Rehabilitation clinics need a wearable hip assist exoskeleton for people relearning to walk. It is worn on the waist and both thighs, and it helps each hip swing the leg forward and back. One therapist must be able to fit the same unit to many patients in turn. With the power off, the leg must swing freely. A stop control within the wearer's reach must cut the assist. Use is indoors and daily, against clothing and sweat, including sitting down and standing up. The battery must come off for charging on the clinic's chargers for 21.6 V packs.

The maker is a small medical device workshop that assembles by hand. Its moulds must open straight, without slides, and it has no furnace for treating formed metal.

| Need | Target or limit |
|---|---|
| Volume | 300 a year |
| Assist at each hip, both ways | 15 N m peak, held up to 250°/s; 5 N m sustained |
| Hip travel | at least 115° forward, 25° back |
| Leg free to swing outward | at least 45° |
| Hip breadth of wearers | 320 to 385 mm |
| Back-to-hip distance | varies by 25 mm between wearers |
| Waist; thigh girth | 650 to 1,000 mm; 490 to 600 mm |
| Projection beyond each hip | 65 mm at most, so that the arms swing past |
| Lowest point, leg straight | 320 mm below the hip joint at most, clear of the knee |
| Running time | 2 h at 27 W average draw |
| Mass with battery | 2.8 kg |
| Surfaces against the body | 43 °C at most in a 25 °C room |
| Leaning on a wall | 200 N on one hip must not bind the joint |
| Life | full assist at every step, for years of daily use |

---

**What 15 N m does to the body and the frame**

The cuff has to stay above the knee. I centre it 248 mm below the hip axis and make its band 80 mm high, so it ends at 288 mm. At peak assist it pushes the thigh with 15 / 0.248 = 60.5 N. A cuff at 200 mm would clear the knee further but push with 75 N.

That push must return to the pelvis, and it reverses at every step. The frame passes behind the wearer, up to 168 mm from the hip axis at the longest setting. With the thigh in line, the frame is twisted by 60.5 × (248 + 168) = 25.2 N m. This twist sizes the frame.

**Drive at the joint or on the back**

Motors on the back with cables to the hips would slim the sides. But cable friction resists a leg that must swing freely, and the cables would have to follow every size setting. I put one drive beside each hip.

A high-ratio reducer would allow a smaller motor. At 50:1, though, the same rotor would feel (50 / 9.67)² = 27 times as heavy to the leg. I choose one planetary stage with a sun of 9 teeth, three planets of 34 and a fixed ring of 78, a ratio of 9.67. There is no brake, so the leg can turn the motor.

The bought outer-rotor motor gives 1.75 N m peak, and 1.75 × 9.67 = 16.9 N m before losses. Its rated 0.65 N m gives 6.3 N m. At peak torque and 250°/s the motor gives 74 W of mechanical power and loses 88 W in its windings. That is 7.5 A at 21.6 V, under the 9 A allowed for each side.

**Keeping each hip under 65 mm**

The gears sit inside the stator's bore. Motor and gears in line would add about 9 mm. With the same cover and cushion that makes 68 mm, over the limit. Nested, the unit projects 52 mm from its shell face and 59 mm with the cushion.

The cuff sits 87 mm inboard of the output bearing, so its push tilts the output with 60.5 × 0.087 = 5.3 N m. One crossed-roller bearing, 30 × 41 × 5 mm, takes this in little depth. Sun and planets are case-hardened 16MnCr5, the ring is 42CrMo4, and the planets run on drawn-cup needle bearings. Carrier and lever are 7075-T6. Two sleeved screw heads stop the lever 3° beyond the working range.

**One frame for all hips**

Separate frame sizes would mean more moulds and more stock for 300 units a year. Two sliding side arms serve everyone. Each moves 38 mm sideways in five notches, and its hip unit slides 30 mm fore and aft along it in four. Sprung pins hold both settings.

Moulded frame halves alone would be screwed along a seam. They would twist as an open section, so they serve as covers and house the springs of the width locks. The load runs through a closed 6061-T6 tube, 35 × 11.2 mm. Its narrow 1.2 mm walls see 25,200 / (2 × 318 × 1.2) = 33 MPa of shear. Collars stiffen its mouths, where the arms enter.

**The side arm's bend**

The arm is 30 × 5 mm. Its plain leg sees 25,200 / (0.298 × 30 × 25) = 113 MPa of shear, or 195 MPa equivalent. For many reversals I allow a third of yield, which is 92 MPa for 6061-T6 and 168 MPa for 7075-T6. The softer alloy is far too weak, so the arm is 7075-T6. In this worst pose even that is over its allowance if the belt takes no share of the push.

Without a furnace it must be bent hard. An inside radius of 35 mm stretches the outer fibre by 5 / 75 = 6.7%, and the bend runs across the grain. The blank is laser-cut, bent, then milled on its edges.

At the shortest setting only 21 mm of straight arm lies between the hip unit's bearing strips. The moment there is 22 N m, so the end pressure is 6 × 22,000 / (5 × 21²) = 60 MPa. The PTFE-lined strips are rated for 140 MPa.

**Letting the leg move sideways**

A rigid link would fight each sideways step. A free hinge 52 mm below the hip axis lets the leg swing out, with its stop at 95°. A 4 mm strut of 7075-T6 then wraps from the side to the front of the thigh. The cuff tilts 8° each way on its own pin. The hinge has no spring, so off the body the strut sinks inward.

**Belt, battery and stop**

A battery on the back would press into a chair and be out of the wearer's reach. It goes on the right front of the belt, far enough toward the middle for the right strut to pass. Six 18650 cells in series give 21.6 V and 6 × 3.6 × 3.0 = 64.8 Wh. The pack slides down into a dock. A blue button frees it, and a separate red stop button cuts the motor supply.

The belt is cloth over foam, and a webbing loop ties each hip unit to it. That loop shares the cuff's push, but I count none of its help in the arm's stress.

**Heat without a fan**

A fan would add noise and draw in lint. Ten slots under each motor and nine in the rear flank let air past the anodised aluminium drive housing. All face down, away from drips. This leaves the unit without an ingress rating. Foam separates warm metal from the body, and a sensor on the driver board lowers the assist above 60 °C.

**Making 300 a year**

Shells, frame covers, dock and battery case are moulded PC-ABS, for smooth faces that wipe clean. The hip shells have 1.8 mm walls. Core and cavity meet in their slots on 3° faces, so no slides are needed. Cuff plates, the lumbar plate and small clips are sintered PA12, which needs no mould. Drive parts are turned and milled. The belt is cut and sewn.

**Cables through two slides**

One harness a side carries power and data from dock to hip. The slides can draw 38 + 30 = 68 mm of it. A spare turn behind the tube gives 78 mm. No cable crosses the driven joint.

**Assembly and service**

Collars and the saddles for the belt's screws are bonded on the tube, then the guides go in. Each hip unit is built around its bearing and gears, then takes the rotor, housing, side arm, board and shells. Both units slide into the tube, stop pins are pressed in, and the covers close. The belt goes on with four M4 screws and two plugs under a peel-off lumbar pad, so it can be replaced alone. Thigh parts follow, and the battery goes in last.

**Check against the brief**

- Peak assist and speed: motor and supply suffice by calculation down to (74 + 88) / 9 = 18 V, as each side may draw 9 A; output to be tested. A limit of 8 A would cut the speed below about 20 V. Plugs for 8.5 A and slow 8 A fuses bear these short peaks: even if one side took all 27 W at 18 V, 1.5 A on average, it would heat them like a steady √(9 × 1.5) = 3.7 A at most. The 18 V leaves out the driver's losses and the pack's sag under load, so the peak must be tested on a nearly empty pack.
- Sustained 5 N m: the motor has the torque; temperature to be tested.
- Hip travel: met at the joint, 130° and 30°; the strut's clearance to the dock at every size setting is to be tested. Outward swing: met at the hinge, 95°; it lies beside and below the hip joint, so how far the cuff shifts on the thigh is to be tested.
- Hip breadth: met, 314 to 390 mm between cushions. Back-to-hip: met, 28.5 mm of horizontal travel. The slide slopes 18°, so the axis also drops 9 mm.
- Waist: met at 1,000 mm, with about 90 mm of webbing still gripping. At 650 mm the belt ends overlap by about 135 mm; comfort and closure to be tested.
- Thigh girth: met, 446 mm as drawn; at 600 mm about 95 mm of strap still grips.
- Projection: met, 59 mm. Lowest point: met by calculation, 288 mm with the cuff square to the thigh. Tilted to its stop on a 600 mm thigh, which puts its rear edge 212 mm behind the pin, it reaches 248 + 212 × sin 8° + 39 × cos 8° = 316 mm. Stops at 15° would let that edge down to about 341 mm. With only 4 mm to spare this must be measured on a 600 mm thigh, and whether 8° lets the cuff lie flat on tapering thighs is to be tested.
- Running time: 64.8 / 27 = 2.4 h on the nominal capacity of new 3.0 Ah cells; to be tested. Cells of 2.55 Ah would give 2.04 h, which leaves no real margin. Aged cells will fall short: once they hold less than 2 / 2.4 = 83% of their capacity, the pack must be replaced.
- Mass: missed. The pieces add up to an estimated 3.2 kg; the metal tube is part of the price of a stiff frame. I see no cheap way to shed 0.4 kg: can the buyer accept it, and some 2 × 250 × 30 × 1 mm³ × 0.0028 g/mm³ = 42 g more for the thicker arms?
- Body surfaces at 43 °C: to be tested.
- 200 N lean: an acetal plug on the hip axis carries it at 1.8 MPa; free turning to be tested.
- Free swing without power: to be tested; the output seal alone drags by about 0.15 N m.
- Stop control: met as drawn. The button sits below the battery at the belt's right front and opens the motor supply, so the joints coast; the cut with one of its two transistors failed is to be tested. The stop button is the red one and the battery's release is blue, as a frightened hand goes to red.
- Charging: the pack comes off and its 21.6 V matches, but its five-pole blade socket isn't shown to fit the clinic's chargers. The buyer must name their model and plug.
- Fitting: pins, buckles and hook and loop are set by hand; whether one therapist manages it on a patient is to be tested.
- Sitting and sweat: not shown. The hard frame stands behind the belt, so it must be tried against chair backs. The vented hips need a sweat test, and their boards a coating if it gets in.
- Life: not met on paper, to be tested. The arm's 195 MPa exceeds my 168 MPa allowance at full depth with the thigh flexed about 45°, if the belt loop takes nothing. The arm must be 6 mm thick, for √3 × 25,200 / (0.291 × 30 × 36) = 139 MPa; its bend, strips and tube must then be worked out anew, and it gets heavier. The tube's holes and collar corners are the frame's next weak spots. In the drive, the sun's 3.6 mm neck sees 16 × 1,750 / (π × 3.6³) = 191 MPa of reversing shear, and each of its three meshes carries 1.75 / (3 × 0.0023) = 254 N on teeth of 0.5 mm module. The fatigue of neck and teeth must be worked out before release. Coated arms must run at full assist and full extension of both slides.

The model that follows still has the 5 mm arm, which holds up its release; the mass waits for the buyer's answer.

design.py (build123d, millimetres) builds the pieces and their assembly, and ends with product, the parts list, where each made piece names the folder of its shop programs. Its other words: bodies: what moves as one, the first standing still; joins: how the copies of a body hold; joints: a tree, each at 0 in the pose drawn; stops: copies that meet at the end of a range; couples: gears, screws, belts and cables; springs: their two ends; cables: drawn only; order: each copy with the way it comes from, and how far; show: about six seconds of the product at work; stands: false if it is held, hung or bolted down; mounted: what a wall, door or bench holds; slings: cloth or cord fast to two bodies; yearly: how many are made in a year; spec: the ratings, loads, sizes and flows of such a product; drives: what moves each axis; tools: tool points with their payload; tolerances: datums, sizes and fits that matter, by piece. Part 1 of 4:

FILE: design.py
"""Wearable hip assist exoskeleton. The wearer faces +x; of each pair of copies the first is the right one (-y)."""

import functools
from bisect import bisect
from itertools import accumulate
from math import acos, asin, atan2, copysign, cos, degrees, hypot, pi, radians, sin, sqrt, tan

from build123d import *


# ---- Stance
HIP_HEIGHT = 296  # hip axis above the lowest pad
HIP_FACE = 164  # from the middle to the body side of a hip housing, at the narrowest setting
LEAN, TILT, BELT_TILT = 22, 18, 7  # the hip housing leans back; frame and belt fall toward the front
RIGHT, LEFT = SIDES = (1, -1)
FLEXED = {RIGHT: 0, LEFT: 22}
FLEXION, EXTENSION, ABDUCTION, ADDUCTION, CUFF_SWING = 130, 30, 95, 35, 8  # a thigh moves the abduction hinge 60 out and 30 in, short of its stops
WIDTH_STEP, WIDTH_STEPS, DEPTH_STEP, DEPTH_STEPS = 9.5, 4, 10, 3
WIDTH_TRAVEL, DEPTH_TRAVEL = WIDTH_STEP * WIDTH_STEPS, DEPTH_STEP * DEPTH_STEPS

# ---- Mouldings. Across a hip unit z runs outward from its body side; t and s lie across and along the housing, u and w along and across the side arm
WALL, DRAFT, LAP = 1.8, 1, 1.2
SHUT_DRAFT = 3  # of the faces in slots and gaps, on which core and cavity shut
INSIDE_R, ROOT_R = 0.9, 0.5  # inside corners between walls, and at the roots of ribs
PARTING, DECK = 9, 34  # z of the shells' seam and of the face under the gloss cover
EDGE_ROUND, CROWN = 2.9, 3  # the shells' edges fall in by this much, on the frame three times as far
DISC_R, NECK_HALF, WAIST_S, WAIST_R, SHOULDER_R = 43, 36.5, 33, 40, 70
ARM_W, FRAME_HALF = 77.5, 32.5  # middle line and half height of the frame
SEAM_U, SEAM_GAP, CORNER_R = -86, 0.3, 7
FRAME_END = HIP_FACE - CORNER_R
FRAME_R = 762  # bow of the rear frame
FRAME_CENTRE = sqrt((FRAME_R + PARTING) ** 2 - FRAME_END**2) + SEAM_U - CORNER_R - PARTING
COVER_FULL = 2.6
COVER_ROWS = [(0, 39.2, 13.5), (8, 38.5, 13.2), (16, 36, 13.2), (24, 33.8, 15.8), (33, 32.8, 17.6), (55, 32.5, 18), (78, 32, 18)]  # s, half width, height
COVER_GATE_S, GATE_POCKET = 108.8, (4.6, 2.6, 0.6)  # the cover is gated under its rim, over a pocket in the deck that the sealing bead fills: width, length, depth
COVER_SCREWS = [(-26, 60), (26, 60), (0, 100)]  # t, s
SHELL_SCREWS = [(-27.5, 45), (27.5, 45), (-27.5, 77), (22.5, 110)]  # t, s
SMALL_PILOT, SMALL_CLEAR, SMALL_BOSS, SMALL_WELL = 1.8, 2.5, 4.8, 4.8  # for 2.2 mm tapping screws
LARGE_PILOT, LARGE_CLEAR, LARGE_BOSS, LARGE_WELL = 2.4, 3.2, 6.2, 6  # for 2.9 mm tapping screws
RIB, DISH_D, LINER_T = 1.1, 17, 2
SHIELD_D, SHIELD_RISE, LEVER_CLEAR = 60, 1.2, 5  # the thick floor under the cushion; room beside the lever when it touches a buffer
SPLASH_S, SPLASH_NOTCH, HIP_BULKHEAD_U, FRAME_BULKHEAD_X = 42, -14.5, -83, 153.5  # walls between lever slot and electrics, and across the shells' mouths
VENT_W, VENT_PITCH, VENT_FOOT, VENT_TOP, VENT_RIM = 2.2, 5.5, 13, 27, 1  # slots in the surround, over a rim that is so thick; all face down, away from drips
INLETS, OUTLETS, OUTLET_S = 5, 9, 38  # air comes in under the motor, on each side of the gate, and leaves by the rear flank
CORNER_SCREW_Y, CORNER_MEET, BED_Y = 24, 23, 9.5
FRAME_SCREWS = [(x, y) for x in (-120, -28, 28, 120) for y in (-23.5, 23.5)]
FRAME_MEET, FRAME_CABLE_SLOT = 20.5, (-12, -23, 21, 8)  # slot: x, y, length, height
CRADLE_X = 123

# ---- Side arm and slide locks
ARM_H, ARM_T, ARM_BEND_R, ARM_TIP_CUT, ARM_WINDOW_H = 30, 5, 35, 6, 16  # the hard temper needs this wide bend, across the plate's grain
BEND_CLEAR, BEND_HOLE_D = 2 * ARM_T, 8.2  # the blank is whole so far past the bend; the lock hole that lies nearer is drilled after bending
BULKHEAD_DROP, EDGE_RIB_Z = 3, 23  # the front cover's bulkhead ends so far ahead of the arm's rear leg; tips of the corner cover's ribs beside the bend
ARM_STOCK, ARM_PLAY, EDGE_PLAY = 0.5, 0.35, 0.05  # on each edge, for the mill; under the keeper's roof, for sheet up to 5.3; between its strips
ARM_BACK, ARM_FRONT_TIP, ARM_REAR_TIP = 117, -29, 2  # inner face of the rear leg behind the hip axis; u and x of the tips
DEPTH_LOCK_U, DEPTH_STOP_U, WIDTH_LOCK_X, WIDTH_STOP_X = -74, -35, 95, 46  # at full width the lock's holes stay inside the gib screws, clear of the arm's torque
LOCK_D, LOCK_NECK, LOCK_BODY, LOCK_BODY_L, LOCK_TRAVEL, LOCK_BOSS = 8, 4, 10, 6.5, 4, 14
LOCK_COLLAR, LOCK_NECK_L, LOCK_L, LOCK_PLAY, SPRING_SEAT = 3.2, 6.6, 17, 0.25, 2
SPRING_D, SPRING_WIRE, SPRING_FITTED, SPRING_FREE = 6, 0.5, 8.5, 12.5
STOP_PIN_D, STOP_PIN_L, WIDTH_STOP_L = 3, 8, 14
KEEPER_L, KEEPER_H, KEEPER_T, KEEPER_TOP = 30, 47, 8, 17
KEEPER_TAIL, KEEPER_TAIL_H = 21, 38  # the tail runs on into the corner, so that 43 mm of arm bear at full depth
STRIP_L, STRIP_W, STRIP_T, STRIP_SHIM_T = 47, 5.3, 1, 0.2  # each strip lies captive on a shim, picked from 0.05 to 0.4 to leave the edge play on each arm
LIP_CLEAR, STRIP_END_PLAY, STRIP_RELIEF = 0.3, 0.1, 2  # the lips that end a strip's pocket stand clear of the arm
KEEPER_SCREWS = [(x, y) for x in (-8, 8) for y in (-19.5, 19.5)]
KEEPER_DOWELS = [(0, -19.5), (0, 19.5)]

# ---- Spine: the tube in the rear frame that takes both arms and carries their torque to the belt
SPINE_HALF, SPINE_H, SPINE_T, SPINE_R, BOND = 146, 35, 11.2, 2.6, 0.2  # the bond line takes up the extrusion's 0.3 over 35
SPINE_WALL, SPINE_EDGE = 1.8, 1.2  # the wide walls, which the locks pierce, and the narrow ones
GUIDE_T, GUIDE_LIP, GUIDE_EDGE_PLAY, GIB_PLAY = 1.1, 7, 0.1, 0.04  # the gib screws set the play across the arm
GUIDE_FLARE_L, GUIDE_FLARE = 5, 0.5  # a guide's mouths lead the arm in, and clear the start of its bend
GUIDE_SHIM_T, GUIDE_SHIM_W = 0.3, 4.5  # behind each guide, picked from 0.05 to 0.6 to leave the edge play in each tube
SPINE_BACK = ARM_BACK + ARM_T + GIB_PLAY / 2 + GUIDE_T + SPINE_WALL
SPINE_FRONT, SPINE_Z = SPINE_BACK - SPINE_T, SPINE_BACK - SPINE_T / 2
COLLAR_L, COLLAR_WALL, COLLAR_BACK, COLLAR_FRONT, GIB_D, GIB_L, GIB_Y = 18, 2.5, 1.9, 4.7, 8, 6, 10.5
COLLAR_X = SPINE_HALF - COLLAR_L / 2
SADDLE_X, SADDLE_L, SADDLE_WALL, SADDLE_HALF, SADDLE_EAR, SADDLE_SCREW_Y = 54, 12, 1.4, 26, 7, 21.5

# ---- Hip drive, 80 mm across: outer-rotor motor round one greased planetary stage
MODULE, PRESSURE, BACKLASH = 0.5, 20, 0.03
SUN_TEETH, PLANET_TEETH, RING_TEETH, SUN_SHIFT, SUN_TIP = 9, 34, 78, 0.5, 5.9
RATIO = 1 + RING_TEETH / SUN_TEETH
ORBIT = MODULE * (RING_TEETH - PLANET_TEETH) / 2
PLANET_ANGLES, POST_ANGLES = (90, 210, 330), (30, 150, 270)
LEVER_SCREW_ANGLES = [a + d for a in POST_ANGLES for d in (-20, 20)]
LEVER_Z, LEVER_T = 3, 5
PLATE_Z, PLATE_T, PLATE_R, PLATE_TONGUE = 8.5, 4, 40.5, -89
BEND_STEP, BEND_STEP_R = 1, 1.5  # a step in the tongue, into which the arm's bend dips: depth and corners
PLATE_TOP = PLATE_Z + PLATE_T
PLATE_WINDOW = (0, 62.5, 26, 39)  # t, s, width, length
OUT_BORE, OUT_OD, OUT_W, OUT_Z, OUT_SHOULDER = 30, 41, 5, 10.5, 36.2  # crossed-roller ring 30 x 41 x 5
SHIM_T, SHIM_W, NIP = 0.2, 1.8, 0.02  # each of its rings is clamped over a shim that is picked to leave this nip
OUT_TOP = OUT_Z + OUT_W + SHIM_T - NIP
SEAL_BORE, SEAL_CORD, SEAL_ROOM, GAP_SEAL = 33.5, 1.5, 1.8, 0.15  # O-ring at the output; gap between cap and ring gear
RING_OD, RING_FLANGE, RING_FLANGE_TOP, RING_TOP, RING_SCREW_R = 45, 56, 16.5, 28, 25
RING_SCREW_ANGLES, RING_SCALLOP, RING_SCALLOP_D = range(30, 390, 60), 26, 10  # scallops between the screws: degrees, width
GEAR_Z, GEAR_TOP, PLANET_W, WASHER_D, WASHER_T = 17, 26, 8, 11, 0.4
PIN_D, PIN_Z, PIN_L, CUP_OD, CUP_L, CUP_PRESS = 4, 6, 23.8, 8, 8, 0.012  # HK 0408 on a pin of 0/-0.002, in an N6 bore: its own hardened cup is the outer raceway
CARRIER_D, POST_CLEAR, POST_SCREW_R, POST_THREAD, POST_DRILLED, CAP_TOP = 35, 9.6, 14, 6, 7.5, 32
TIP_BEARING, ROTOR_BEARING = (3, 7, 3), (8, 16, 5)  # 683 and 688
STACK_Z, STACK_TOP, END_TURN, STATOR_OD, STATOR_TEETH = 19, 31, 2.2, 61.2, 18
STATOR_YOKE, TOOTH_W, TOOTH_SHOE, COIL_GAP = 1.7, 3.4, 0.7, 0.4
ROTOR_OD, ROTOR_ID, AIR_GAP, ROTOR_MAGNETS = 68, 64.8, 0.4, 20
HUB_DISC_Z, HUB_RIM_Z, HUB_DISC_TOP, HUB_TOP, HUB_BOSS = 33.6, 34.8, 35.6, 36.5, 18
HUB_VENTS = (6, 20, 13)  # count, circle's radius, diameter
SUN_NECK, SUN_PILOT, SUN_PILOT_Z, SUN_HEAD, SUN_FLATS, SUN_HEAD_Z, SUN_TOP = 3.6, 6, 31.7, 11, 8, 34.5, 36.5
FLATS_PLAY = 0.12  # across the sun's flats, which back up its press fit; retaining compound fills it
CAP_PIN_PLAY, LEVER_PIN_PLAY, PIN_POSITION = 0.02, 0.03, 0.016  # of the planet pins; the zone in which each of their holes lies
MAGNET_D, MAGNET_T, MAGNET_Z = 6, 2.5, 36  # magnetised across its diameter
CAN_OD, CAN_ID, CAN_FLANGE, CAN_FLANGE_T, CAN_ROOF, CAN_TOP, CAN_HOLE = 72, 69.4, 80, 2, 36.3, 37.8, 20
CAN_SPIGOT, CAN_SCREW_R, CAN_SCREW_ANGLES, CAN_NOTCH = 1, 38.1, range(0, 360, 60), (12, 18)
BOARD_Z, BOARD_T, BOARD_HALF, BOARD_END = 40.5, 1.6, 21, 84
BOARD_POSTS, BOARD_POST_D = [(x, y) for x in (-12, 12) for y in (-12, 12)], 5
STANDOFFS, STANDOFF_L, STANDOFF_STUD = [(-17, 62), (17, 62)], 25, 6
STANDOFF_Z, CLIP_U = BOARD_Z - STANDOFF_L, -44
PHASE_SOCKET, BUS_SOCKET, THERMISTOR_SOCKET, HEAD_SOCKET = (0, 46), (0, 57), (-16, 47), (14.5, 47)  # on the board, which lies face down in both hips
PHASE_PITCH, PHASE_HOLE = 3.5, 1.8  # MR30
BUFFER_R, BUFFER_D, BUFFER_H, BUFFER_OVER, STOP_SCREW = 30.6, 10, 4, 3, 4
READ_HEAD_ANGLE, READ_HEAD_SCREWS = 140, [(31, -5), (31, 5)]
CUSHION_D, CUSHION_T, CUSHION_DROP = 58, 6, 5
PLUG_D, PLUG_STEM, PLUG_STEM_L, PLUG_GAP = 12, 6, 4, 0.2  # thrust plug on the hip axis, on which the inner shell leans

# ---- Hip lever, abduction hinge and strut
STRUT_W, STRUT_T = 35, 4
LEVER_HUB_R = STRUT_W / 2
HINGE_R, HINGE_Z, HINGE_PIN = 52, 2, 6  # below the hip axis
LUG_W, LUG_R, LUG_BACK, FORK_ROOT, BUSH_OD = 8, 6, 6.5, 43, 8
HINGE_STOP = LUG_R * tan(radians(ABDUCTION / 2))  # from the pin to the strut's end, which comes to lie on the lever's face
HINGE_PLAY, PIVOT_PLAY = 0.05, 0.15  # at each end
KNUCKLE_W, KNUCKLE_R, LEAF_W, LEAF_L = STRUT_W - 2 * (LUG_W + 1 + HINGE_PLAY), 5.5, 28, 30
KNUCKLE_PRESS = 0.01  # 0.002 to 0.022 on the m6 pin, which is set wet with retaining compound: that holds it, and keeps sweat out of the bare bore
LUG_PAD_T, LUG_PAD = 3, (-9, -1.2, 2.4)  # foam between the warm lever and the thigh: its top, its bridge and its legs below the hinge pin
LEAF_SCREWS = [(x, -y) for x in (-9, 9) for y in (13, 25)]
STRUT_FLAT, STRUT_ROLL_R, STRUT_END_W, STRUT_END = 30, 58, 28, 276
STRUT_SLOPE, STRUT_SWEEP_R, STRUT_KNEES = 22, 85, (134.5, 153)
STRUT_FACE = LEVER_Z + LEVER_T
STRUT_FRONT = STRUT_FLAT + STRUT_ROLL_R  # inner face of the strut's lower end, ahead of the hip axis

# ---- Thigh cuff; angles run from the front toward the outer side
THIGH_X, THIGH_Y, CUFF_DROP, THIGH_R = -1, 90, 248, 71
STRUT_END_S = STRUT_FLAT + pi / 2 * (STRUT_ROLL_R + STRUT_T / 2) + HIP_FACE + STRUT_FACE - STRUT_ROLL_R - STRUT_T - THIGH_Y
BAND_T, BAND_H, BAND_ANGLES, BAND_CORNER = 5, 80, (-215, 57), 16
CUFF_T, CUFF_H, CUFF_ANGLES, CUFF_LUG = 3, 62, (-40, 50), 5.85
REAR_PAD_H, REAR_PAD_ANGLES, STRAP_KEEPER_H, STRAP_KEEPER_ANGLES = 78, (127, 205), 46, (134, 152)
WEB_W, WEB_T, WEB_SLOT, STRAP_ANGLES = 38, 1.5, 40, (50, 205)  # 38 mm webbing
WEB_LAP, LAP_GAP, EYE_TURN, EYE_PLAY = 1.5 * WEB_W, 0.1, 45, 0.05  # a loaded end goes round its buckle's bar and is box-stitched back on itself
CLIP_BAR, CLIP_BAR_X = 4, -8
SPARE_ANGLE, SPARE_R = 103, 77.4  # the strap's spare end lies on the band; let out, it closes on a thigh of 660 mm
CUFF_R = THIGH_R + BAND_T + CUFF_T
PIVOT_PIN, PIVOT_EYE, PIVOT_BACK, PIVOT_STOP, BLOCK_L, BLOCK_SCREW_Y = 5, 4.97, 4.5, 5, 40, 12.5  # the nylon eyes grip the pin
PIVOT_X = STRUT_FRONT - PIVOT_BACK - THIGH_X
BUCKLE_H, BUCKLE_T, BUCKLE_CLIP, BUCKLE_BASE, KNOT_D, BUCKLE_SCREWS = 50, 9, 16, 16, 4.4, [(-25, -17), (-25, 17)]

# ---- Belt, in its own tilted frame: s runs from the middle of the back, heights from the hip axis
BELT_BACK = -80
BELT_RUN = [(62, 22, 60), (52, 68, 40), (22, 46, 28), (154, 44, 25)]  # straight, then a bend's angle and radius
BELT_TOP = [(75, 140, 150), (198, 120, 60), (259, 142, 60)]  # s, height, radius
BELT_BOTTOM = [(95, 48, 200), (215, 26, 50), (281, 55, 80)]
BELT_END, BELT_END_HEIGHTS, BELT_CORNER = 417, (55, 133), 12
SHELL_T, FOAM_T, LINING_T = 1.5, 5, 1
CHANNEL_Y, CHANNEL_EDGES, ACCESS_D, LUMBAR_ACCESS_D = 96, (86, 106), 10, 14  # cable way in the foam, wide enough for a plug
BACK_WINDOW, LEAD_WINDOW = (-9, 95, 70, 46, 6), (11, 80, 24, 28, 5)  # in the belt under the lumbar pad, and in the plate: x, y, length, height, corner
BELT_PLUG_X, BELT_PLUG_PITCH = -28, 20
LOOP_X, LOOP_W, LOOP_HEIGHTS, LOOP_SCREW_YS, LOOP_TURN_R = -8, 25, (27.5, 124.5), (52, 68), 2.5  # 25 mm webbing that ties a hip unit to the belt
LUMBAR_HALF, LUMBAR_Y, LUMBAR_H, LUMBAR_T, LUMBAR_PAD_T = 76, 94, 84, 5, 8
STITCH_D, STITCH_PITCH, STITCH_EDGE = 1.6, 8, 4.5
LUMBAR_SCREWS, LUMBAR_SEAT = [(x * SADDLE_X, y * SADDLE_SCREW_Y) for x in (-1, 1) for y in (-1, 1)], SPINE_FRONT - BOND - SADDLE_WALL  # on the spine's saddles
LUMBAR_SCREW, LUMBAR_POST_D, LUMBAR_POST_L, LUMBAR_GRIP = 4, 12, 6.3, 9.7
WAIST_WEB_Y, WAIST_BUCKLE, WAIST_BAR, WAIST_BAR_Z = 103, (46, 11, -14), 5, 5.5  # buckle: height, thickness, where its halves meet
LEFT_WEB_L, WEB_WINDOW = 260, 2  # on the belt, with hook and loop left to hold at the widest waist; the right webbing's window reaches so far past the belt's bend
TONGUE = (-165, 50, 92, 66)  # s from, s to, middle, height

# ---- Dock and battery: x runs toward the front, z away from the belt
DOCK_ALONG, DOCK_Y, DOCK_HALF, DOCK_H, DOCK_SEAM, DOCK_FACE = 96, 104, 77, 63, 7, 16.5  # along the belt's slant, far enough in for the strut to pass
LEDGE_HALF, LEDGE_TOP, LEDGE_BOTTOM, LEDGE_FACE = 54, -31.3, -56, 38.5
DOCK_SCREWS, DOCK_MEET = [(x, y) for x in (-52, 52) for y in (-25, 23)], 3.5
DOCK_CABLE_SLOT, DRAINS = (-58, 23, 14), [(-26, -52), (30, -52)]  # slot: middle, length, height
EYELET_D, GRIP_POST_X, GRIP_POST_D, GRIP_POST_TOP = 4.2, -41, 3, 11.5
MAIN_BOARD, MAIN_BOARD_Z = (-14, 72, 54), 5.4  # x from, x to, height; 7.7 is free over it, for mated Micro-Fit plugs of 7.0
MAIN_SCREWS = [(-9, 22), (8, -22), (67, -10), (67, 10)]
MAIN_SOCKETS, SWITCH_SOCKET, POWER_SOCKET, SUPPLY_PADS = [(-9, -17), (-9, 3)], (15, -22), (41.5, -22), [(24, -22), (31.8, -22)]
CHEEK_W, CHEEK_H, CHEEK_Y, CHEEK_TOP, CHEEK_SCREW_X, CHEEK_SCREW_Y = 8.7, 50, 3, 39.5, 72.5, 15
BUTTON_W, BUTTON_H, BUTTON_Y, BUTTON_PROUD, LATCH_TRAVEL = 26, 15, -45, 3.5, 2.5
CATCH_Y, CATCH_L, CATCH_DEPTH, CATCH_WALL, CATCH_PLAY, BARB_W = -28.6, 4.3, 2.2, 1.1, 0.3, 7  # a closed pocket in the battery's back
STOP_BUTTON, POWER_BUTTON, SWITCH_D = (-36, -44), (36, -44), 12
STOP_PINS, POWER_PINS = [(2.5, 0), (-2.5, 0)], [(-3, 0), (-1, 2.5), (1, -2.5), (3, 0)]
CONTACT_X, CONTACT_W, CONTACT_Z, CONTACT_SCREWS = 19, 20, 18.5, [(14, -46.5), (24, -46.5)]
SOCKET_Z, SOCKET_L, BLADE_PITCH, BLADE_T, BLADE_W, BLADE_L = 18.8, 7, 3.5, 0.8, 2.4, 5.5
PACK_L, PACK_H, PACK_R, PACK_BACK, PACK_SEAM, PACK_FACE = 136, 63, 5.5, 16.8, 23.5, 41.8
WELD_LIP, WELD_TONGUE, WELD_STEP, WELD_GAP = 0.7, 1, 0.9, 0.15  # a step joint: the tongue's top welds, and the lip stays clear of tongue and rim
DIRECTOR_W, DIRECTOR_H = 0.6, 0.4  # the energy director on the tongue, 74 degrees at its ridge
RAIL_W, RAIL_T, RAIL_END = 2.2, 2, -20
RAIL_TAPER, GROOVE_FLARE, KEY_W, KEY_H = (5, 1.2), 2.5, 2.3, 3  # lead-ins; keys on the rails' tops keep an upturned battery out
CELL_D, CELL_L, CELL_PITCH, CELL_Z, TAB_T, TAB_W, TAB_PLAY = 18.4, 65, 18.7, 30.7, 0.3, 8, 0.1  # IEC 18650
GUARD_Z, GUARD_TOP, TAB_Z, LAMP_XS, LAMP_WINDOW, CRADLE_XS = 19.5, 20.5, 18.9, (-45, -38, -31, -24), (-34.5, 26, 2), (-48, -17, 17, 48)  # window: middle, length, thickness
HARNESS_D, HARNESS_GRIP, HARNESS_Y = 4.5, 4.3, -14.8
SLACK_R, SLACK_ZS, SLACK_ROLL_X, SLACK_TURN_X = 15, (129.3, 134.2), 22, 65  # a harness's spare turn behind the spine: radius, its two layers, centres of its rolling and its fixed bend
SLACK_GRIPS, PRONG, ENTRY_PITCH = [(40, -SLACK_R, SLACK_ZS[1]), (63, SLACK_R, SLACK_ZS[0])], 2.4, 6.8  # the rolling bend has 39 mm to go before it meets a prong, and so gives 78 for the slides' 68
DUCT_W, DUCT_H, DUCT_BORE, DUCT_MOUTH, DUCT_R = 7.4, 5.9, 4.9, 3.6, 11
DUCT_BACK, DUCT_Z, DUCT_END_X, DUCT_END_U = 102.6, 2.2, 114, -51  # its floor behind the hip axis and in the hip unit; its ends

PRESS, SEAT, HOUSED = 0.02, 0.006, 0.014  # interference of a press fit, of a light bearing seat, and of the rotor bearing in aluminium that runs warm (N7)
GLUED = 0.02  # play of a seat for retaining compound
CLEAR_M3, SUNK_D = 3.4, 6.8  # for ISO 10642 M3
STANDING = (Align.CENTER, Align.CENTER, Align.MIN)
OVER, ALONG_X, ALONG_Y = Rot(180, 0, 0), Rot(0, 90, 0), Rot(-90, 0, 0)


# ---------------------------------------------------------------- Places and outlines
def polar(r, angle, centre=(0, 0)):
    return centre[0] + r * cos(radians(angle)), centre[1] + r * sin(radians(angle))


def circle_of(r, angles):
    return [polar(r, a) for a in angles]


def turned(x, y, angle):
    return polar(hypot(x, y), degrees(atan2(y, x)) + angle)


def lean(t, s):
    return turned(t, s, LEAN)


def tilt(u, w):
    return turned(u, w, -TILT)


def joined(arcs):
    """A face bounded by arcs (start, middle, end) and the straight lines between them."""
    edges = []
    for (a, middle, b), following in zip(arcs, arcs[1:] + arcs[:1]):
        if middle:
            edges.append(Edge.make_three_point_arc(a, middle, b))
        edges.append(Edge.make_line(b, following[0]))
    face = Face(Wire(edges))
    return face if face.normal_at().Z > 0 else -face


def rounded(corners):
    """A polygon whose corners (x, y, radius) are rounded."""
    arcs = []
    for before, (x, y, r), after in zip(corners[-1:] + corners, corners, corners[1:] + corners[:1]):
        at = Vector(x, y)
        back, on = (Vector(*before[:2]) - at).normalized(), (Vector(*after[:2]) - at).normalized()
        half = acos(back.dot(on)) / 2
        arcs.append((at + back * (r / tan(half)), at + (back + on).normalized() * (r / sin(half) - r) if r else None, at + on * (r / tan(half))))
    return joined(arcs)


def round_circles(circles):
    """An outline that runs anticlockwise round circles (x, y, radius); a negative radius is a hollow."""
    ways = [degrees(atan2(b[1] - a[1], b[0] - a[0]) + asin((a[2] - b[2]) / hypot(b[0] - a[0], b[1] - a[1]))) for a, b in zip(circles, circles[1:] + circles[:1])]
    arcs = []
    for (x, y, r), coming, going in zip(circles, ways[-1:] + ways, ways):
        sweep = (going - coming) % 360 if r > 0 else -((coming - going) % 360)
        arcs.append(tuple(polar(r, coming - 90 + sweep * k / 2, (x, y)) for k in range(3)))
    return joined(arcs)


def oblong(x, y, length, height, r):
    return rounded([(x + i * length / 2, y + j * height / 2, r) for i, j in ((-1, -1), (1, -1), (1, 1), (-1, 1))])


def gear_outline(teeth, root, tip, thickness):
    """Involute teeth, the first on +x; thickness is taken on the pitch circle."""
    pitch = MODULE * teeth / 2
    base = pitch * cos(radians(PRESSURE))
    involute = lambda r: tan(acos(base / r)) - acos(base / r)
    half = lambda r: degrees(thickness / 2 / pitch + involute(pitch) - involute(max(r, base)))
    start = max(root, base)
    radii = [start + (tip - start) * f for f in (0, 0.15, 0.4, 0.7, 1)]
    edges = []
    for k in range(teeth):
        a, step = 360 * k / teeth, 360 / teeth
        for way in (-1, 1):
            edges.append(Edge.make_spline([Vector(*polar(r, a + way * half(r))) for r in radii]))
            if start > root:
                edges.append(Edge.make_line(polar(root, a + way * half(root)), polar(start, a + way * half(root))))
        edges.append(Edge.make_three_point_arc(*circle_of(tip, (a - half(tip), a, a + half(tip)))))
        edges.append(Edge.make_three_point_arc(*circle_of(root, (a + half(root), a + step / 2, a + step - half(root)))))
    return Face(Wire(edges))


def tooth_thickness(shift=0):
    return MODULE * (pi / 2 + 2 * shift * tan(radians(PRESSURE))) - BACKLASH


# ---------------------------------------------------------------- Features, added to the part that is being built
def raise_face(face, z0, z1, mode=Mode.ADD, taper=0):
    extrude(Pos(0, 0, z0) * face, amount=abs(z1 - z0), dir=(0, 0, copysign(1, z1 - z0)), taper=taper, mode=mode)


def turn_profile(profile, mode=Mode.ADD):
    """profile: (radius, z) corners of the half section."""
    revolve(Face(Wire.make_polygon([(r, 0, z) for r, z in profile])), Axis.Z, mode=mode)


def block(x0, x1, y0, y1, z0, z1, mode=Mode.ADD):
    with Locations(((x0 + x1) / 2, (y0 + y1) / 2, (z0 + z1) / 2)):
        Box(abs(x1 - x0), abs(y1 - y0), abs(z1 - z0), mode=mode)


def rods(spots, d, z0, z1, mode=Mode.ADD):
    with Locations(*[(x, y, min(z0, z1)) for x, y in spots]):
        Cylinder(d / 2, abs(z1 - z0), align=STANDING, mode=mode)


def holes(spots, d, z0, z1):
    rods(spots, d, z0, z1, Mode.SUBTRACT)


def cones(spots, d0, z0, d1, z1, mode=Mode.ADD):
    (z0, d0), (z1, d1) = sorted([(z0, d0), (z1, d1)])
    with Locations(*[(x, y, z0) for x, y in spots]):
        Cone(d0 / 2, d1 / 2, z1 - z0, align=STANDING, mode=mode)


def bosses(spots, d, tip, root, mode=Mode.ADD):
    """Drafted: d across at the tip, wider at the root."""
    cones(spots, d, tip, d + 2 * abs(root - tip) * tan(radians(0.6)), root, mode)


def pilots(spots, d, mouth, end):
    """Cored holes for tapping screws, d across at half their depth."""
    more = abs(end - mouth) * tan(radians(0.55))
    cones(spots, d + more, mouth, d - more, end, Mode.SUBTRACT)


def rib(x0, x1, y0, y1, tip, root, mode=Mode.ADD):
    """Drafted: the given sizes at the tip, wider at the root."""
    more = abs(root - tip) * tan(radians(0.6))
    ends = [Plane(((x0 + x1) / 2, (y0 + y1) / 2, z)) * Face.make_rect(abs(x1 - x0) + 2 * m, abs(y1 - y0) + 2 * m) for z, m in ((tip, 0), (root, more))]
    loft(ends, ruled=True, mode=mode)


def countersinks(spots, face, far):
    holes(spots, CLEAR_M3, face, far)
    cones(spots, SUNK_D, face, CLEAR_M3, face + copysign((SUNK_D - CLEAR_M3) / 2, far - face), Mode.SUBTRACT)


def cross_hole(y, z, d, length, mode=Mode.SUBTRACT):
    with Locations(Pos(0, y, z) * Rot(0, 90, 0)):
        Cylinder(d / 2, length, mode=mode)


def round_inside(part, r, where):
    """Fillets the long inside corners whose middle (x, y, z) lies there."""
    def hollow(edge):
        a, b = (face.normal_at(edge @ 0.5) for face in part.faces() if edge in face.edges())
        return a.get_angle(b) > 30 and part.part.is_inside(edge @ 0.5 + (a - b).normalized() * 0.05)

    fillet([e for e in part.edges() if e.length > 15 and where(*e.bounding_box().center()) and hollow(e)], r)


def mirrored(piece):
    with BuildPart() as part:
        add(piece)
        mirror(about=Plane.YZ, mode=Mode.REPLACE)
    return part.part


# ---------------------------------------------------------------- Rolled bands: a flat blank in XY, bent toward +z
def along(bends, t, s):
    """The place of the blank's line s after bending; bends: (start, end, degrees) on the middle of the thickness."""
    way, x, z, a, done = copysign(1, s), 0, t / 2, 0, 0
    for start, end, angle in sorted((*sorted((way * b[0], way * b[1])), b[2]) for b in bends if way * (b[0] + b[1]) > 0):
        if abs(s) > start:
            r, more = (end - start) / radians(angle), radians(angle) * (min(abs(s), end) - start) / (end - start)
            x, z = x + (start - done) * cos(a) + r * (sin(a + more) - sin(a)), z + (start - done) * sin(a) + r * (cos(a) - cos(a + more))
            a, done = a + more, min(abs(s), end)
    x, z = x + (abs(s) - done) * cos(a), z + (abs(s) - done) * sin(a)
    return Pos(way * x, 0, z) * Rot(0, -way * degrees(a), 0) * Pos(0, 0, -t / 2)


def roll_up(blank, bends, t):
    """Adds the blank as it is after bending: flats are extruded, bends lofted through radial sections."""
    box = blank.bounding_box()
    spans = lambda s: sorted(sorted(v.Y for v in e.vertices()) for e in blank.intersect(Edge.make_line((s, -500), (s, 500))).edges())
    stations = sorted({box.min.X, box.max.X, *(s for b in bends for s in b[:2] if box.min.X < s < box.max.X)})
    lengths = []
    for s0, s1 in zip(stations, stations[1:]):
        if any(b[0] < (s0 + s1) / 2 < b[1] for b in bends):
            cuts = [(s, spans(s)) for s in (s0 + (s1 - s0) * k / 12 for k in range(13))]
            for k in range(len(cuts[0][1])):
                lengths.append(Solid.make_loft([along(bends, t, s) * Wire.make_polygon([(0, y[k][0], 0), (0, y[k][1], 0), (0, y[k][1], t), (0, y[k][0], t)]) for s, y in cuts]))
        else:
            place = along(bends, t, (s0 + s1) / 2) * Pos(-(s0 + s1) / 2, 0, 0)
            lengths += [place * Solid.extrude(f, (0, 0, t)) for f in blank.intersect(Pos((s0 + s1) / 2, 0) * Face.make_rect(s1 - s0, 1000)).faces()]
    add(lengths)


def eye_bends(bar):
    """Webbing that meets a round bar at s = 0, goes round it and comes to lie on itself."""
    r, turn = (bar + WEB_T) / 2 + EYE_PLAY, radians(EYE_TURN)
    round_bar, slant = (pi + turn) * r, (2 * r * cos(turn) - WEB_T - LAP_GAP) / sin(turn)
    return [(0, round_bar, 180 + EYE_TURN), (round_bar + slant, round_bar + slant + turn * r, -EYE_TURN)]


def eye_l(bar):
    """From the bar to where the lap begins."""
    return -(along(eye_bends(bar), WEB_T, eye_bends(bar)[-1][1])).position.X


def less(blank, cutouts):
    return blank.cut(*cutouts).faces()[0]


def disc(x, y, d):
    return Pos(x, y) * Face(Wire.make_circle(d / 2))


# ---------------------------------------------------------------- Hip housing
def edge_rows(outer, depth):
    """(z, fall) from the seam to the outer or the inner face, depth under the skin."""
    rise, last = (DECK - PARTING - depth if outer else depth - PARTING), radians(80)
    return [(PARTING + rise * sin(a) / sin(last), EDGE_ROUND * (1 - cos(a)) / (1 - cos(last)) + 0.02 * abs(rise) * sin(a)) for a in (last * k / 6 for k in range(7))]


def shoulder(fall=0):
    """Centre of the arc between the housing's front edge and the top of the side arm."""
    w = ARM_W + FRAME_HALF - SHOULDER_R - (CROWN - 1) * fall
    return tilt((NECK_HALF - SHOULDER_R - w * sin(radians(LEAN + TILT))) / cos(radians(LEAN + TILT)), w)


def hip_outline(depth, fall=0):
    inset = depth + fall
    return round_circles([
        (0, 0, DISC_R - inset),
        (*lean(NECK_HALF + WAIST_R, WAIST_S), -WAIST_R - inset),
        (*shoulder(fall), SHOULDER_R - inset),
        (*tilt(SEAM_U - 18, ARM_W + FRAME_HALF - 5 - depth - CROWN * fall), 5),
        (*lean(5 + inset - NECK_HALF, 115), 5),
        (*lean(-NECK_HALF - WAIST_R, WAIST_S), -WAIST_R - inset),
    ])


@functools.cache
def hip_body(outer, depth):
    return Solid.make_loft([Pos(0, 0, z) * hip_outline(depth, fall).outer_wire() for z, fall in edge_rows(outer, depth)])


def past_seam(outer, draft=DRAFT, further=0):
    """All that lies behind the drafted end of a hip shell."""
    return Pos(*tilt(SEAM_U + SEAM_GAP - further, ARM_W), PARTING) * Rot(0, 0, -TILT) * Rot(0, draft if outer else -draft, 0) * Pos(-80, -100, -60) * Solid.make_box(80, 200, 120)


LOOP_SCREWS = [turned(LOOP_X, y, -BELT_TILT) for y in LOOP_SCREW_YS]


def hip_bulkhead(tip, root, w, width, floor):
    """The wall across a hip shell's mouth, with a notch at w that reaches to a floor."""
    with BuildPart() as part:
        rib(HIP_BULKHEAD_U - RIB / 2, HIP_BULKHEAD_U + RIB / 2, ARM_W - 45, ARM_W + 45, tip, root)
        rib(HIP_BULKHEAD_U - 2, HIP_BULKHEAD_U + 2, w - width / 2, w + width / 2, floor, tip, Mode.SUBTRACT)
    return Rot(0, 0, -TILT) * part.part


def deck_window():
    with BuildPart() as part:
        with BuildSketch(Plane.XY.offset(DECK - 4).rotated((0, 0, LEAN))):
            Circle(CAN_OD / 2 + 0.7)
            add(oblong(0, BOARD_END / 2 + 1, 2 * BOARD_HALF + 2, BOARD_END + 2, 8))
        extrude(amount=6)
    return part.part


def surround_vents(inner):
    """The inner or the outer half of each slot. Core and cavity meet between the two, so that the mould needs no slide."""
    inlets = [Rot(0, 0, degrees(k * VENT_PITCH / DISC_R) - 90) * Pos(DISC_R, 0) for k in range(-INLETS, INLETS + 1) if k]
    outlets = [Rot(0, 0, LEAN + 180) * Pos(NECK_HALF, -OUTLET_S - k * VENT_PITCH) for k in range(OUTLETS)]
    tip, root, way = (VENT_TOP, PARTING - 1, -1) if inner else (VENT_FOOT, DECK, 1)
    ends = [Plane((way * WALL - VENT_RIM - (z - PARTING) * tan(radians(SHUT_DRAFT)), 0, z)) * Face.make_rect(2 * WALL, VENT_W + 2 * abs(z - tip) * tan(radians(0.6))) for z in (tip, root)]
    with BuildPart() as vent:
        loft(ends, ruled=True)
    return [place * vent.part for place in inlets + outlets]


def gate_pocket(more=0):
    width, length, depth = GATE_POCKET
    with BuildPart() as part:
        raise_face(Rot(0, 0, LEAN) * oblong(0, COVER_GATE_S, width + 2 * more, length + 2 * more, 0.5), DECK - depth - more, DECK + 1)
    return part.part


@functools.cache
def make_right_surround():
    shell_screws, cover_screws = [lean(*p) for p in SHELL_SCREWS], [lean(*p) for p in COVER_SCREWS]
    with BuildPart() as part:
        bosses(shell_screws, SMALL_BOSS, PLATE_TOP, DECK)
        add(hip_bulkhead(PLATE_TOP + 0.3, DECK, ARM_W, KEEPER_H + 0.6, PLATE_TOP + KEEPER_T + 0.3))
        add(hip_body(True, WALL / 2), mode=Mode.INTERSECT)
        add(hip_body(True, 0) - hip_body(True, WALL))
        round_inside(part, ROOT_R, lambda x, y, z: abs(turned(x, y, TILT)[0] - HIP_BULKHEAD_U) < RIB)
        raise_face(hip_outline(WALL / 2 - 0.05), PARTING - 1, PARTING + LAP + 0.2, Mode.SUBTRACT)
        add([past_seam(True), deck_window(), gate_pocket(), *surround_vents(True)], mode=Mode.SUBTRACT)
        add(surround_vents(False), mode=Mode.SUBTRACT)
        pilots(shell_screws, SMALL_PILOT, PLATE_TOP, PLATE_TOP + 13)
        holes(cover_screws, SMALL_CLEAR, DECK - WALL - 0.1, DECK)
    return part.part


def make_left_surround():
    return mirrored(make_right_surround())


def lever_gap():
    """Where the lever swings out of the inner shell."""
    clear = STRUT_W / 2 + LEVER_CLEAR
    back, front = -EXTENSION - BUFFER_OVER, FLEXION + BUFFER_OVER
    corners = [turned(-clear, -30, back), turned(-clear, -70, back), (60, -70), turned(clear, -90, front), turned(clear, -30, front)]
    with BuildPart() as part:
        raise_face(rounded([(*p, 0) for p in corners]), WALL, PARTING + 3, taper=-SHUT_DRAFT)
    return part.part


def inner_shell_wells():
    with BuildPart() as part:
        bosses([lean(*p) for p in SHELL_SCREWS], SMALL_WELL, PLATE_Z - 2, -1)
        cones([tilt(DEPTH_LOCK_U, ARM_W)], DISH_D - 6, 4.5, DISH_D + 1, -1)
    return part.part


@functools.cache
def make_right_inner_shell():
    screws, lock, top = [lean(*p) for p in SHELL_SCREWS], [tilt(DEPTH_LOCK_U, ARM_W)], PLATE_Z - 0.1
    with BuildPart() as splash_wall:
        rib(-DISC_R, DISC_R, SPLASH_S - RIB / 2, SPLASH_S + RIB / 2, top, 0)
        rib(SPLASH_NOTCH - 1.2, SPLASH_NOTCH + 1.2, SPLASH_S - 2, SPLASH_S + 2, LEVER_Z + 0.8, top, Mode.SUBTRACT)
    with BuildPart() as part:
        bosses(screws, SMALL_WELL + 2.8, PLATE_Z, 0)
        bosses(LOOP_SCREWS, CLEAR_M3 + 3.4, PLATE_Z, 0)
        cones(lock, DISH_D - 4, 6.3, DISH_D + 3.5, 0)
        add([Rot(0, 0, LEAN) * splash_wall.part, hip_bulkhead(top, 0, ARM_W + HARNESS_Y, DUCT_W + 0.6, 1)])
        add(hip_body(False, WALL / 2), mode=Mode.INTERSECT)
        add(hip_body(False, 0) - hip_body(False, WALL))
        cones([(0, -CUSHION_DROP)], SHIELD_D, -SHIELD_RISE, SHIELD_D + 4, 0)
        raise_face(less(hip_outline(WALL / 2 + 0.05), [hip_outline(WALL)]), PARTING, PARTING + LAP)
        add([past_seam(False), lever_gap(), inner_shell_wells()], mode=Mode.SUBTRACT)
        holes(screws, SMALL_CLEAR, PLATE_Z - 3, PLATE_Z)
        bosses(LOOP_SCREWS, CLEAR_M3, 0, PLATE_Z, Mode.SUBTRACT)
        holes(lock, LOCK_D + 0.6, 4, 7)
    return part.part


def make_left_inner_shell():
    return mirrored(make_right_inner_shell())


def arch(s, half, high, sunk):
    """A section of the gloss cover, its sides drafted."""
    turns = [k * pi / 400 for k in range(401)]
    rise = [abs(sin(t)) ** (2 / COVER_FULL) if 0 < k < 400 else 0 for k, t in enumerate(turns)]
    fall = min(0.05 * high, 0.6 * half)
    fine = [Vector((half - fall * r) * copysign(abs(cos(t)) ** (2 / COVER_FULL), cos(t)), s, high * r) for t, r in zip(turns, rise)]
    run = [0, *accumulate((b - a).length for a, b in zip(fine, fine[1:]))]
    spots = [(bisect(run, at := run[-1] * k / 16) - 1, at) for k in range(1, 16)]
    points = [fine[0], *(fine[i] + (fine[i + 1] - fine[i]) * ((at - run[i]) / (run[i + 1] - run[i])) for i, at in spots), fine[-1]]
    ways = [Vector(-fall, 0, way * high).normalized() * (run[-1] / 16) for way in (1, -1)]
    return Pos(0, 0, -sunk) * Wire([Edge.make_spline(points, ways, parameters=list(range(17)), scale=False), Edge.make_line(fine[-1], fine[0])])


def even(rows, count):
    """Rows at even steps, on curves that pass through the given ones and never overshoot them."""
    steps = [sqrt(sum((v - u) ** 2 for u, v in zip(a, b))) for a, b in zip(rows, rows[1:])]
    rates = [[(v - u) / h for u, v in zip(a, b)] for a, b, h in zip(rows, rows[1:], steps)]
    slopes = [rates[0], *([2 * p * q / (p + q) if p * q > 0 else 0 for p, q in zip(a, b)] for a, b in zip(rates, rates[1:])), rates[-1]]
    out = []
    for i in range(count):
        s, k = i * sum(steps) / (count - 1), 0
        while k < len(steps) - 1 and s > steps[k]:
            s, k = s - steps[k], k + 1
        t, h = s / steps[k], steps[k]
        out.append([(1 + 2 * t) * (1 - t) ** 2 * a + t * (1 - t) ** 2 * h * p + t * t * (3 - 2 * t) * b + t * t * (t - 1) * h * q for a, b, p, q in zip(rows[k], rows[k + 1], slopes[k], slopes[k + 1])])
    return out

@functools.cache
def cover_body(depth):
    """The gloss cover's shape, depth under its skin: a raised capsule that falls to a low dome over the joint."""
    sunk = 0.3 * bool(depth)
    rows = [(s, half - depth, high - depth + sunk) for s, half, high in COVER_ROWS]
    shares = (0.12, 0.2, 0.3, 0.4, 0.5, 0.6, 0.7, 0.8, 0.87, 0.93, 0.97, 0.99)
    dome = lambda row, way: [(row[0] + way * row[1] * sqrt(1 - f * f), row[1] * f, row[2] * (1 - (1 - f * f) ** (COVER_FULL / 2)) ** (1 / COVER_FULL)) for f in shares]
    return Solid.make_loft([arch(*row, sunk) for row in even(dome(rows[0], -1) + rows + dome(rows[-1], 1)[::-1], 44)])


def make_gloss_cover():
    with BuildPart() as part:
        bosses(COVER_SCREWS, SMALL_BOSS - 0.4, 0, 20)
        add(cover_body(WALL / 2), mode=Mode.INTERSECT)
        add(cover_body(0) - cover_body(WALL))
        pilots(COVER_SCREWS, SMALL_PILOT, 0, 8.4)
    return part.part


def make_hip_cushion():
    with BuildPart() as part:
        Cylinder(CUSHION_D / 2, CUSHION_T, align=STANDING)
    return part.part


# ---------------------------------------------------------------- Rear frame and corners: x to the right, y up, z rearward
def swung(face, radius, angle):
    """A section in the YZ plane, swept evenly to both sides about the y axis."""
    return Rot(0, -angle / 2, 0) * Solid.revolve(Pos(0, 0, radius) * face, angle, Axis.Y)


def frame_section(outer, depth):
    flank = [Vector(0, FRAME_HALF - depth - CROWN * fall, z) for z, fall in edge_rows(outer, depth)]
    other = [Vector(0, -p.Y, p.Z) for p in flank]
    return Face(Wire([Edge.make_spline(flank), Edge.make_line(flank[-1], other[-1]), Edge.make_spline(other), Edge.make_line(other[0], flank[0])]))


def frame_wall(outer, t=WALL):
    """The wall's section with its lap: a rebate in the outer half, a tongue on the inner."""
    strip = lambda y0, y1, z0, z1: Face(Wire.make_polygon([(0, y0, z0), (0, y1, z0), (0, y1, z1), (0, y0, z1)]))
    wall, lip = frame_section(outer, 0) - frame_section(outer, t), FRAME_HALF - WALL / 2
    if outer:
        return less(wall, [strip(-lip - 0.05, lip + 0.05, PARTING - 1, PARTING + LAP + 0.2)])
    edge = wall.faces()[0].outer_wire().edges().filter_by(lambda e: not (e.geom_type == GeomType.LINE and abs(e.center().Z - PARTING) < 1e-6))
    steps = [(FRAME_HALF, PARTING), (lip - 0.05, PARTING), (lip - 0.05, PARTING + LAP), (FRAME_HALF - t, PARTING + LAP), (FRAME_HALF - t, PARTING)]
    return Face(Wire([*edge, *(Edge.make_line((0, way * a[0], a[1]), (0, way * b[0], b[1])) for way in (1, -1) for a, b in zip(steps, steps[1:]))]))


def bowed(face):
    return Pos(0, 0, -FRAME_CENTRE) * swung(face, FRAME_R, 27)


def frame_depth(x, z):
    """How far behind the hip axis the section's level z lies at x."""
    return sqrt((FRAME_R + z) ** 2 - x * x) - FRAME_CENTRE


def past_ends(outer, draft=DRAFT, further=0):
    end = Pos(FRAME_END - SEAM_GAP + further, 0, frame_depth(FRAME_END, PARTING)) * Rot(0, -draft if outer else draft, 0) * Pos(0, -100, -100) * Solid.make_box(80, 200, 200)
    return [end, Rot(0, 0, 180) * end]


WIDTH_LOCKS, WIDTH_DISH_Z = [(side * WIDTH_LOCK_X, 0) for side in SIDES], ARM_BACK + LOCK_L - LOCK_TRAVEL - 0.3
BULKHEAD_MEET = frame_depth(FRAME_BULKHEAD_X, PARTING + LAP + 0.4)


def frame_back_wells():
    with BuildPart() as part:
        cones(WIDTH_LOCKS, DISH_D - 2, WIDTH_DISH_Z, DISH_D + 12, WIDTH_DISH_Z + 10)
    return part.part


def make_frame_back():
    gap, under_skin = ARM_H / 2 + 0.4, bowed(frame_section(True, WALL / 2))
    with BuildPart() as posts:
        for side in SIDES:
            for way in (1, -1):  # the spine, its guides and their shims end against these
                rib(side * (SPINE_HALF + 0.2), side * FRAME_BULKHEAD_X, way * (gap + 0.2), way * (gap + 0.2 + RIB), ARM_BACK, 145)
                for x, y, z in SLACK_GRIPS:  # pairs of prongs grip the harness
                    rib(side * x - PRONG / 2, side * x + PRONG / 2, y + way * HARNESS_GRIP / 2, y + way * (HARNESS_GRIP / 2 + PRONG), z - HARNESS_D / 2, 145)
        for x, y in FRAME_SCREWS:
            bosses([(x, y)], LARGE_BOSS, frame_depth(x, FRAME_MEET), 145)
        add(under_skin, mode=Mode.INTERSECT)
    with BuildPart() as part:
        for side in SIDES:
            end, cradle = side * FRAME_BULKHEAD_X, side * CRADLE_X
            rib(end - RIB / 2, end + RIB / 2, -FRAME_HALF, FRAME_HALF, BULKHEAD_MEET + 0.1, 145)
            rib(end - 2, end + 2, -gap, gap, ARM_BACK + ARM_T + 0.4, 100, Mode.SUBTRACT)
            rib(end - 2, end + 2, HARNESS_Y - DUCT_W / 2 - 0.3, 0, DUCT_BACK + DUCT_H + 0.4, 100, Mode.SUBTRACT)
            rib(cradle - RIB / 2, cradle + RIB / 2, -SPINE_H / 2 - 1.5, SPINE_H / 2 + 1.5, SPINE_Z + 2.5, 145)
            rib(cradle - 2, cradle + 2, -SPINE_H / 2 - BOND, SPINE_H / 2 + BOND, SPINE_BACK, 100, Mode.SUBTRACT)
        cones(WIDTH_LOCKS, DISH_D, WIDTH_DISH_Z - WALL, DISH_D + 16.5, WIDTH_DISH_Z + 10)
        add(under_skin, mode=Mode.INTERSECT)
        add(bowed(frame_wall(True)))
        add([*past_ends(True), frame_back_wells()], mode=Mode.SUBTRACT)
        round_inside(part, INSIDE_R, lambda x, y, z: hypot(abs(x) - WIDTH_LOCK_X, y) < LOCK_D / 2)
        round_inside(part, ROOT_R, lambda x, y, z: min(abs(abs(x) - at) for at in (CRADLE_X, FRAME_BULKHEAD_X)) < RIB)
        add(posts.part)
        holes(WIDTH_LOCKS, LOCK_D + 0.6, WIDTH_DISH_Z - 3, WIDTH_DISH_Z + 1)
        for x, y in FRAME_SCREWS:
            pilots([(x, y)], LARGE_PILOT, frame_depth(x, FRAME_MEET), frame_depth(x, FRAME_MEET) + 10)
    return part.part


def frame_front_wells():
    with BuildPart() as part:
        for x, y in FRAME_SCREWS:
            bosses([(x, y)], LARGE_WELL, frame_depth(x, FRAME_MEET) - 2, 90)
        bosses(WIDTH_LOCKS, LOCK_BODY, ARM_BACK - LOCK_BODY_L - LOCK_TRAVEL - WALL, 90)
    return part.part


def frame_front_windows():
    """Ways for the lumbar plate's posts and for the harness plugs."""
    with BuildPart() as part:
        bosses(LUMBAR_SCREWS, LUMBAR_POST_D + 0.6, 100, SPINE_Z + 1)
        raise_face(oblong(*FRAME_CABLE_SLOT, 3), 100, SPINE_Z + 1, taper=-DRAFT)
    return part.part


def make_frame_front():
    with BuildPart() as part:
        for side in SIDES:
            end, cradle = side * FRAME_BULKHEAD_X, side * CRADLE_X
            rib(end - RIB / 2, end + RIB / 2, -FRAME_HALF, FRAME_HALF, BULKHEAD_MEET - 0.1, 90)
            rib(end - RIB / 2, end + RIB / 2, HARNESS_Y, ARM_H / 2, ARM_BACK - BULKHEAD_DROP, 90)
            rib(end - 2, end + 2, HARNESS_Y - DUCT_W / 2 - 0.3, HARNESS_Y + DUCT_W / 2 + 0.3, DUCT_BACK - 0.3, ARM_BACK, Mode.SUBTRACT)
            rib(cradle - RIB / 2, cradle + RIB / 2, -BED_Y, BED_Y, SPINE_FRONT, 90)
        rib(-RIB / 2, RIB / 2, -BED_Y, BED_Y, SPINE_FRONT, 90)
        bosses(WIDTH_LOCKS, LOCK_BOSS, SPINE_FRONT, 90)
        for x, y in FRAME_SCREWS:
            bosses([(x, y)], LARGE_WELL + 3, frame_depth(x, FRAME_MEET), 90)
        add(bowed(frame_section(False, 0.9)).fuse(bowed(Face(Wire.make_polygon([(0, y, z) for y, z in ((-29, PARTING), (29, PARTING), (29, DECK), (-29, DECK))])))), mode=Mode.INTERSECT)
        add(bowed(frame_wall(False)))
        add([*past_ends(False), frame_front_wells(), frame_front_windows()], mode=Mode.SUBTRACT)
        bosses(WIDTH_LOCKS, LOCK_BODY + 0.4, ARM_BACK - LOCK_BODY_L - LOCK_TRAVEL, ARM_BACK, Mode.SUBTRACT)
        for x, y in FRAME_SCREWS:
            holes([(x, y)], LARGE_CLEAR, frame_depth(x, FRAME_MEET) - 3, frame_depth(x, FRAME_MEET))
    return part.part


CORNER = Pos(FRAME_END, 0, -SEAM_U) * Rot(0, 45, 0)  # a corner's origin lies on its axis, z on its bisector
CORNER_SCREWS = [(0, -CORNER_SCREW_Y), (0, CORNER_SCREW_Y)]


def arm_bend(r):
    """What lies inside the side arm's bend of radius r, in a corner's coordinates."""
    out, back = HIP_FACE + PLATE_TOP + r - ARM_BEND_R, ARM_BACK + r - ARM_BEND_R
    return CORNER.inverse() * Plane.XZ.location * Pos(0, 0, -40) * Solid.extrude(rounded([(100, 40, 0), (out, 40, 0), (out, back, r), (100, back, 0)]), (0, 0, 80))


def make_corner_cover():
    with BuildPart() as part:
        for way in (1, -1):
            rib(-17, -1, way * (BED_Y - RIB / 2), way * (BED_Y + RIB / 2), 24, 42)
        add(arm_bend(ARM_BEND_R + ARM_T), mode=Mode.SUBTRACT)
        for way in (1, -1):
            rib(-13, -4.5, way * (ARM_H / 2 + 0.15), way * (ARM_H / 2 + 0.15 + RIB), EDGE_RIB_Z, 42)
        bosses(CORNER_SCREWS, SMALL_BOSS, CORNER_MEET, 42)
        add(swung(frame_section(True, WALL / 2), CORNER_R, 90), mode=Mode.INTERSECT)
        add(swung(frame_wall(True), CORNER_R, 90))
        pilots(CORNER_SCREWS, SMALL_PILOT, CORNER_MEET, CORNER_MEET + 10.5)
    return part.part


def corner_wells():
    with BuildPart() as part:
        bosses(CORNER_SCREWS, SMALL_WELL, CORNER_MEET - 2, 2)
    return part.part


def make_corner_liner():
    with BuildPart() as part:
        for way in (1, -1):
            rib(-5, 2, way * (BED_Y - RIB / 2), way * (BED_Y + RIB / 2), 30, 2)
        add(arm_bend(ARM_BEND_R), mode=Mode.INTERSECT)
        bosses(CORNER_SCREWS, SMALL_WELL + 2.6, CORNER_MEET, 2)
        add(swung(frame_section(False, 0.9), CORNER_R, 110).fuse(swung(Face(Wire.make_polygon([(0, y, z) for y, z in ((-29, PARTING), (29, PARTING), (29, DECK), (-29, DECK))])), CORNER_R, 110)), mode=Mode.INTERSECT)
        add(swung(frame_wall(False, LINER_T), CORNER_R, 90))
        add(corner_wells(), mode=Mode.SUBTRACT)
        holes(CORNER_SCREWS, SMALL_CLEAR, CORNER_MEET - 3, CORNER_MEET)
    return part.part


DUCT = Pos(HIP_FACE + DUCT_Z - DUCT_R, 0, DUCT_BACK - DUCT_R)  # the duct's origin is the centre of its bend
DUCT_AXIS = DUCT_R + DUCT_H - DUCT_BORE / 2


def make_harness_duct():
    """It stands in a corner, and its legs slide in frame and hip unit: the harness stays covered when a slide is let out."""
    with BuildSketch(Plane.YZ) as section:
        with Locations((0, DUCT_R + DUCT_H / 2)):
            Rectangle(DUCT_W, DUCT_H)
        with Locations((0, DUCT_AXIS)):
            Circle(DUCT_BORE / 2, mode=Mode.SUBTRACT)
            Rectangle(DUCT_MOUTH, DUCT_H, align=(Align.CENTER, Align.MIN), mode=Mode.SUBTRACT)
    face, foot = section.sketch.faces()[0], Face(Wire.make_polygon([(0, y * DUCT_W / 2, z) for y, z in ((-1, LINER_T), (1, LINER_T), (1, 12), (-1, 12))]))
    with BuildPart() as part:
        add(DUCT.inverse() * CORNER * swung(foot, CORNER_R + GLUED, 40))
        with Locations(ALONG_Y):
            rods([(0, 0)], 2 * DUCT_R + 1, -DUCT_W, DUCT_W, Mode.INTERSECT)
        revolve(face, Axis.Y, 90)
        extrude(face, amount=DUCT.position.X - DUCT_END_X, dir=(-1, 0, 0))
        extrude(ALONG_X * face, amount=DUCT.position.Z + DUCT_END_U, dir=(0, 0, -1))
    return part.part


# ---------------------------------------------------------------- Spine: z runs along it, x up and y rearward
GIB_SPOTS, SADDLE_SPOTS = [(-GIB_Y, 0), (GIB_Y, 0)], [(-SADDLE_SCREW_Y, 0), (SADDLE_SCREW_Y, 0)]
SPINE_GIBS = [(x, side * COLLAR_X) for side in SIDES for x, _ in GIB_SPOTS]
SPINE_LOCKS, SPINE_STOPS = ([(0, side * x) for side in SIDES] for x in (WIDTH_LOCK_X, WIDTH_STOP_X))


def spine_outline(more=0):
    return oblong(0, 0, SPINE_H + 2 * more, SPINE_T + 2 * more, SPINE_R + more)


def spine_bore():
    return oblong(0, 0, SPINE_H - 2 * SPINE_EDGE, SPINE_T - 2 * SPINE_WALL, SPINE_R - SPINE_EDGE)


def make_frame_spine():
    with BuildPart() as part:
        raise_face(less(spine_outline(), [spine_bore()]), -SPINE_HALF, SPINE_HALF)
        with Locations(ALONG_Y):
            holes(SPINE_GIBS, GIB_D + 0.4, -SPINE_T, SPINE_R - SPINE_T / 2)
            holes(SPINE_LOCKS, LOCK_BODY + 0.15, -SPINE_T, 0)
            holes(SPINE_LOCKS, LOCK_D + 0.2, 0, SPINE_T)
            holes(SPINE_STOPS, STOP_PIN_D - PRESS, -SPINE_T, SPINE_T)
    return part.part


GUIDE_BACK = SPINE_H / 2 - SPINE_EDGE - GUIDE_SHIM_T


def guide_section():
    """A U round an edge of the arms, about the middle of their thickness."""
    web, flange, slot = GUIDE_BACK, (ARM_T + GIB_PLAY) / 2 + GUIDE_T, (ARM_T + GIB_PLAY) / 2
    return [(x, way * y) for way in (1, -1) for x, y in [(web, flange - 0.8), (web - 0.8, flange), (GUIDE_LIP, flange), (GUIDE_LIP, slot), ((ARM_H + GUIDE_EDGE_PLAY) / 2, slot)][::way]]
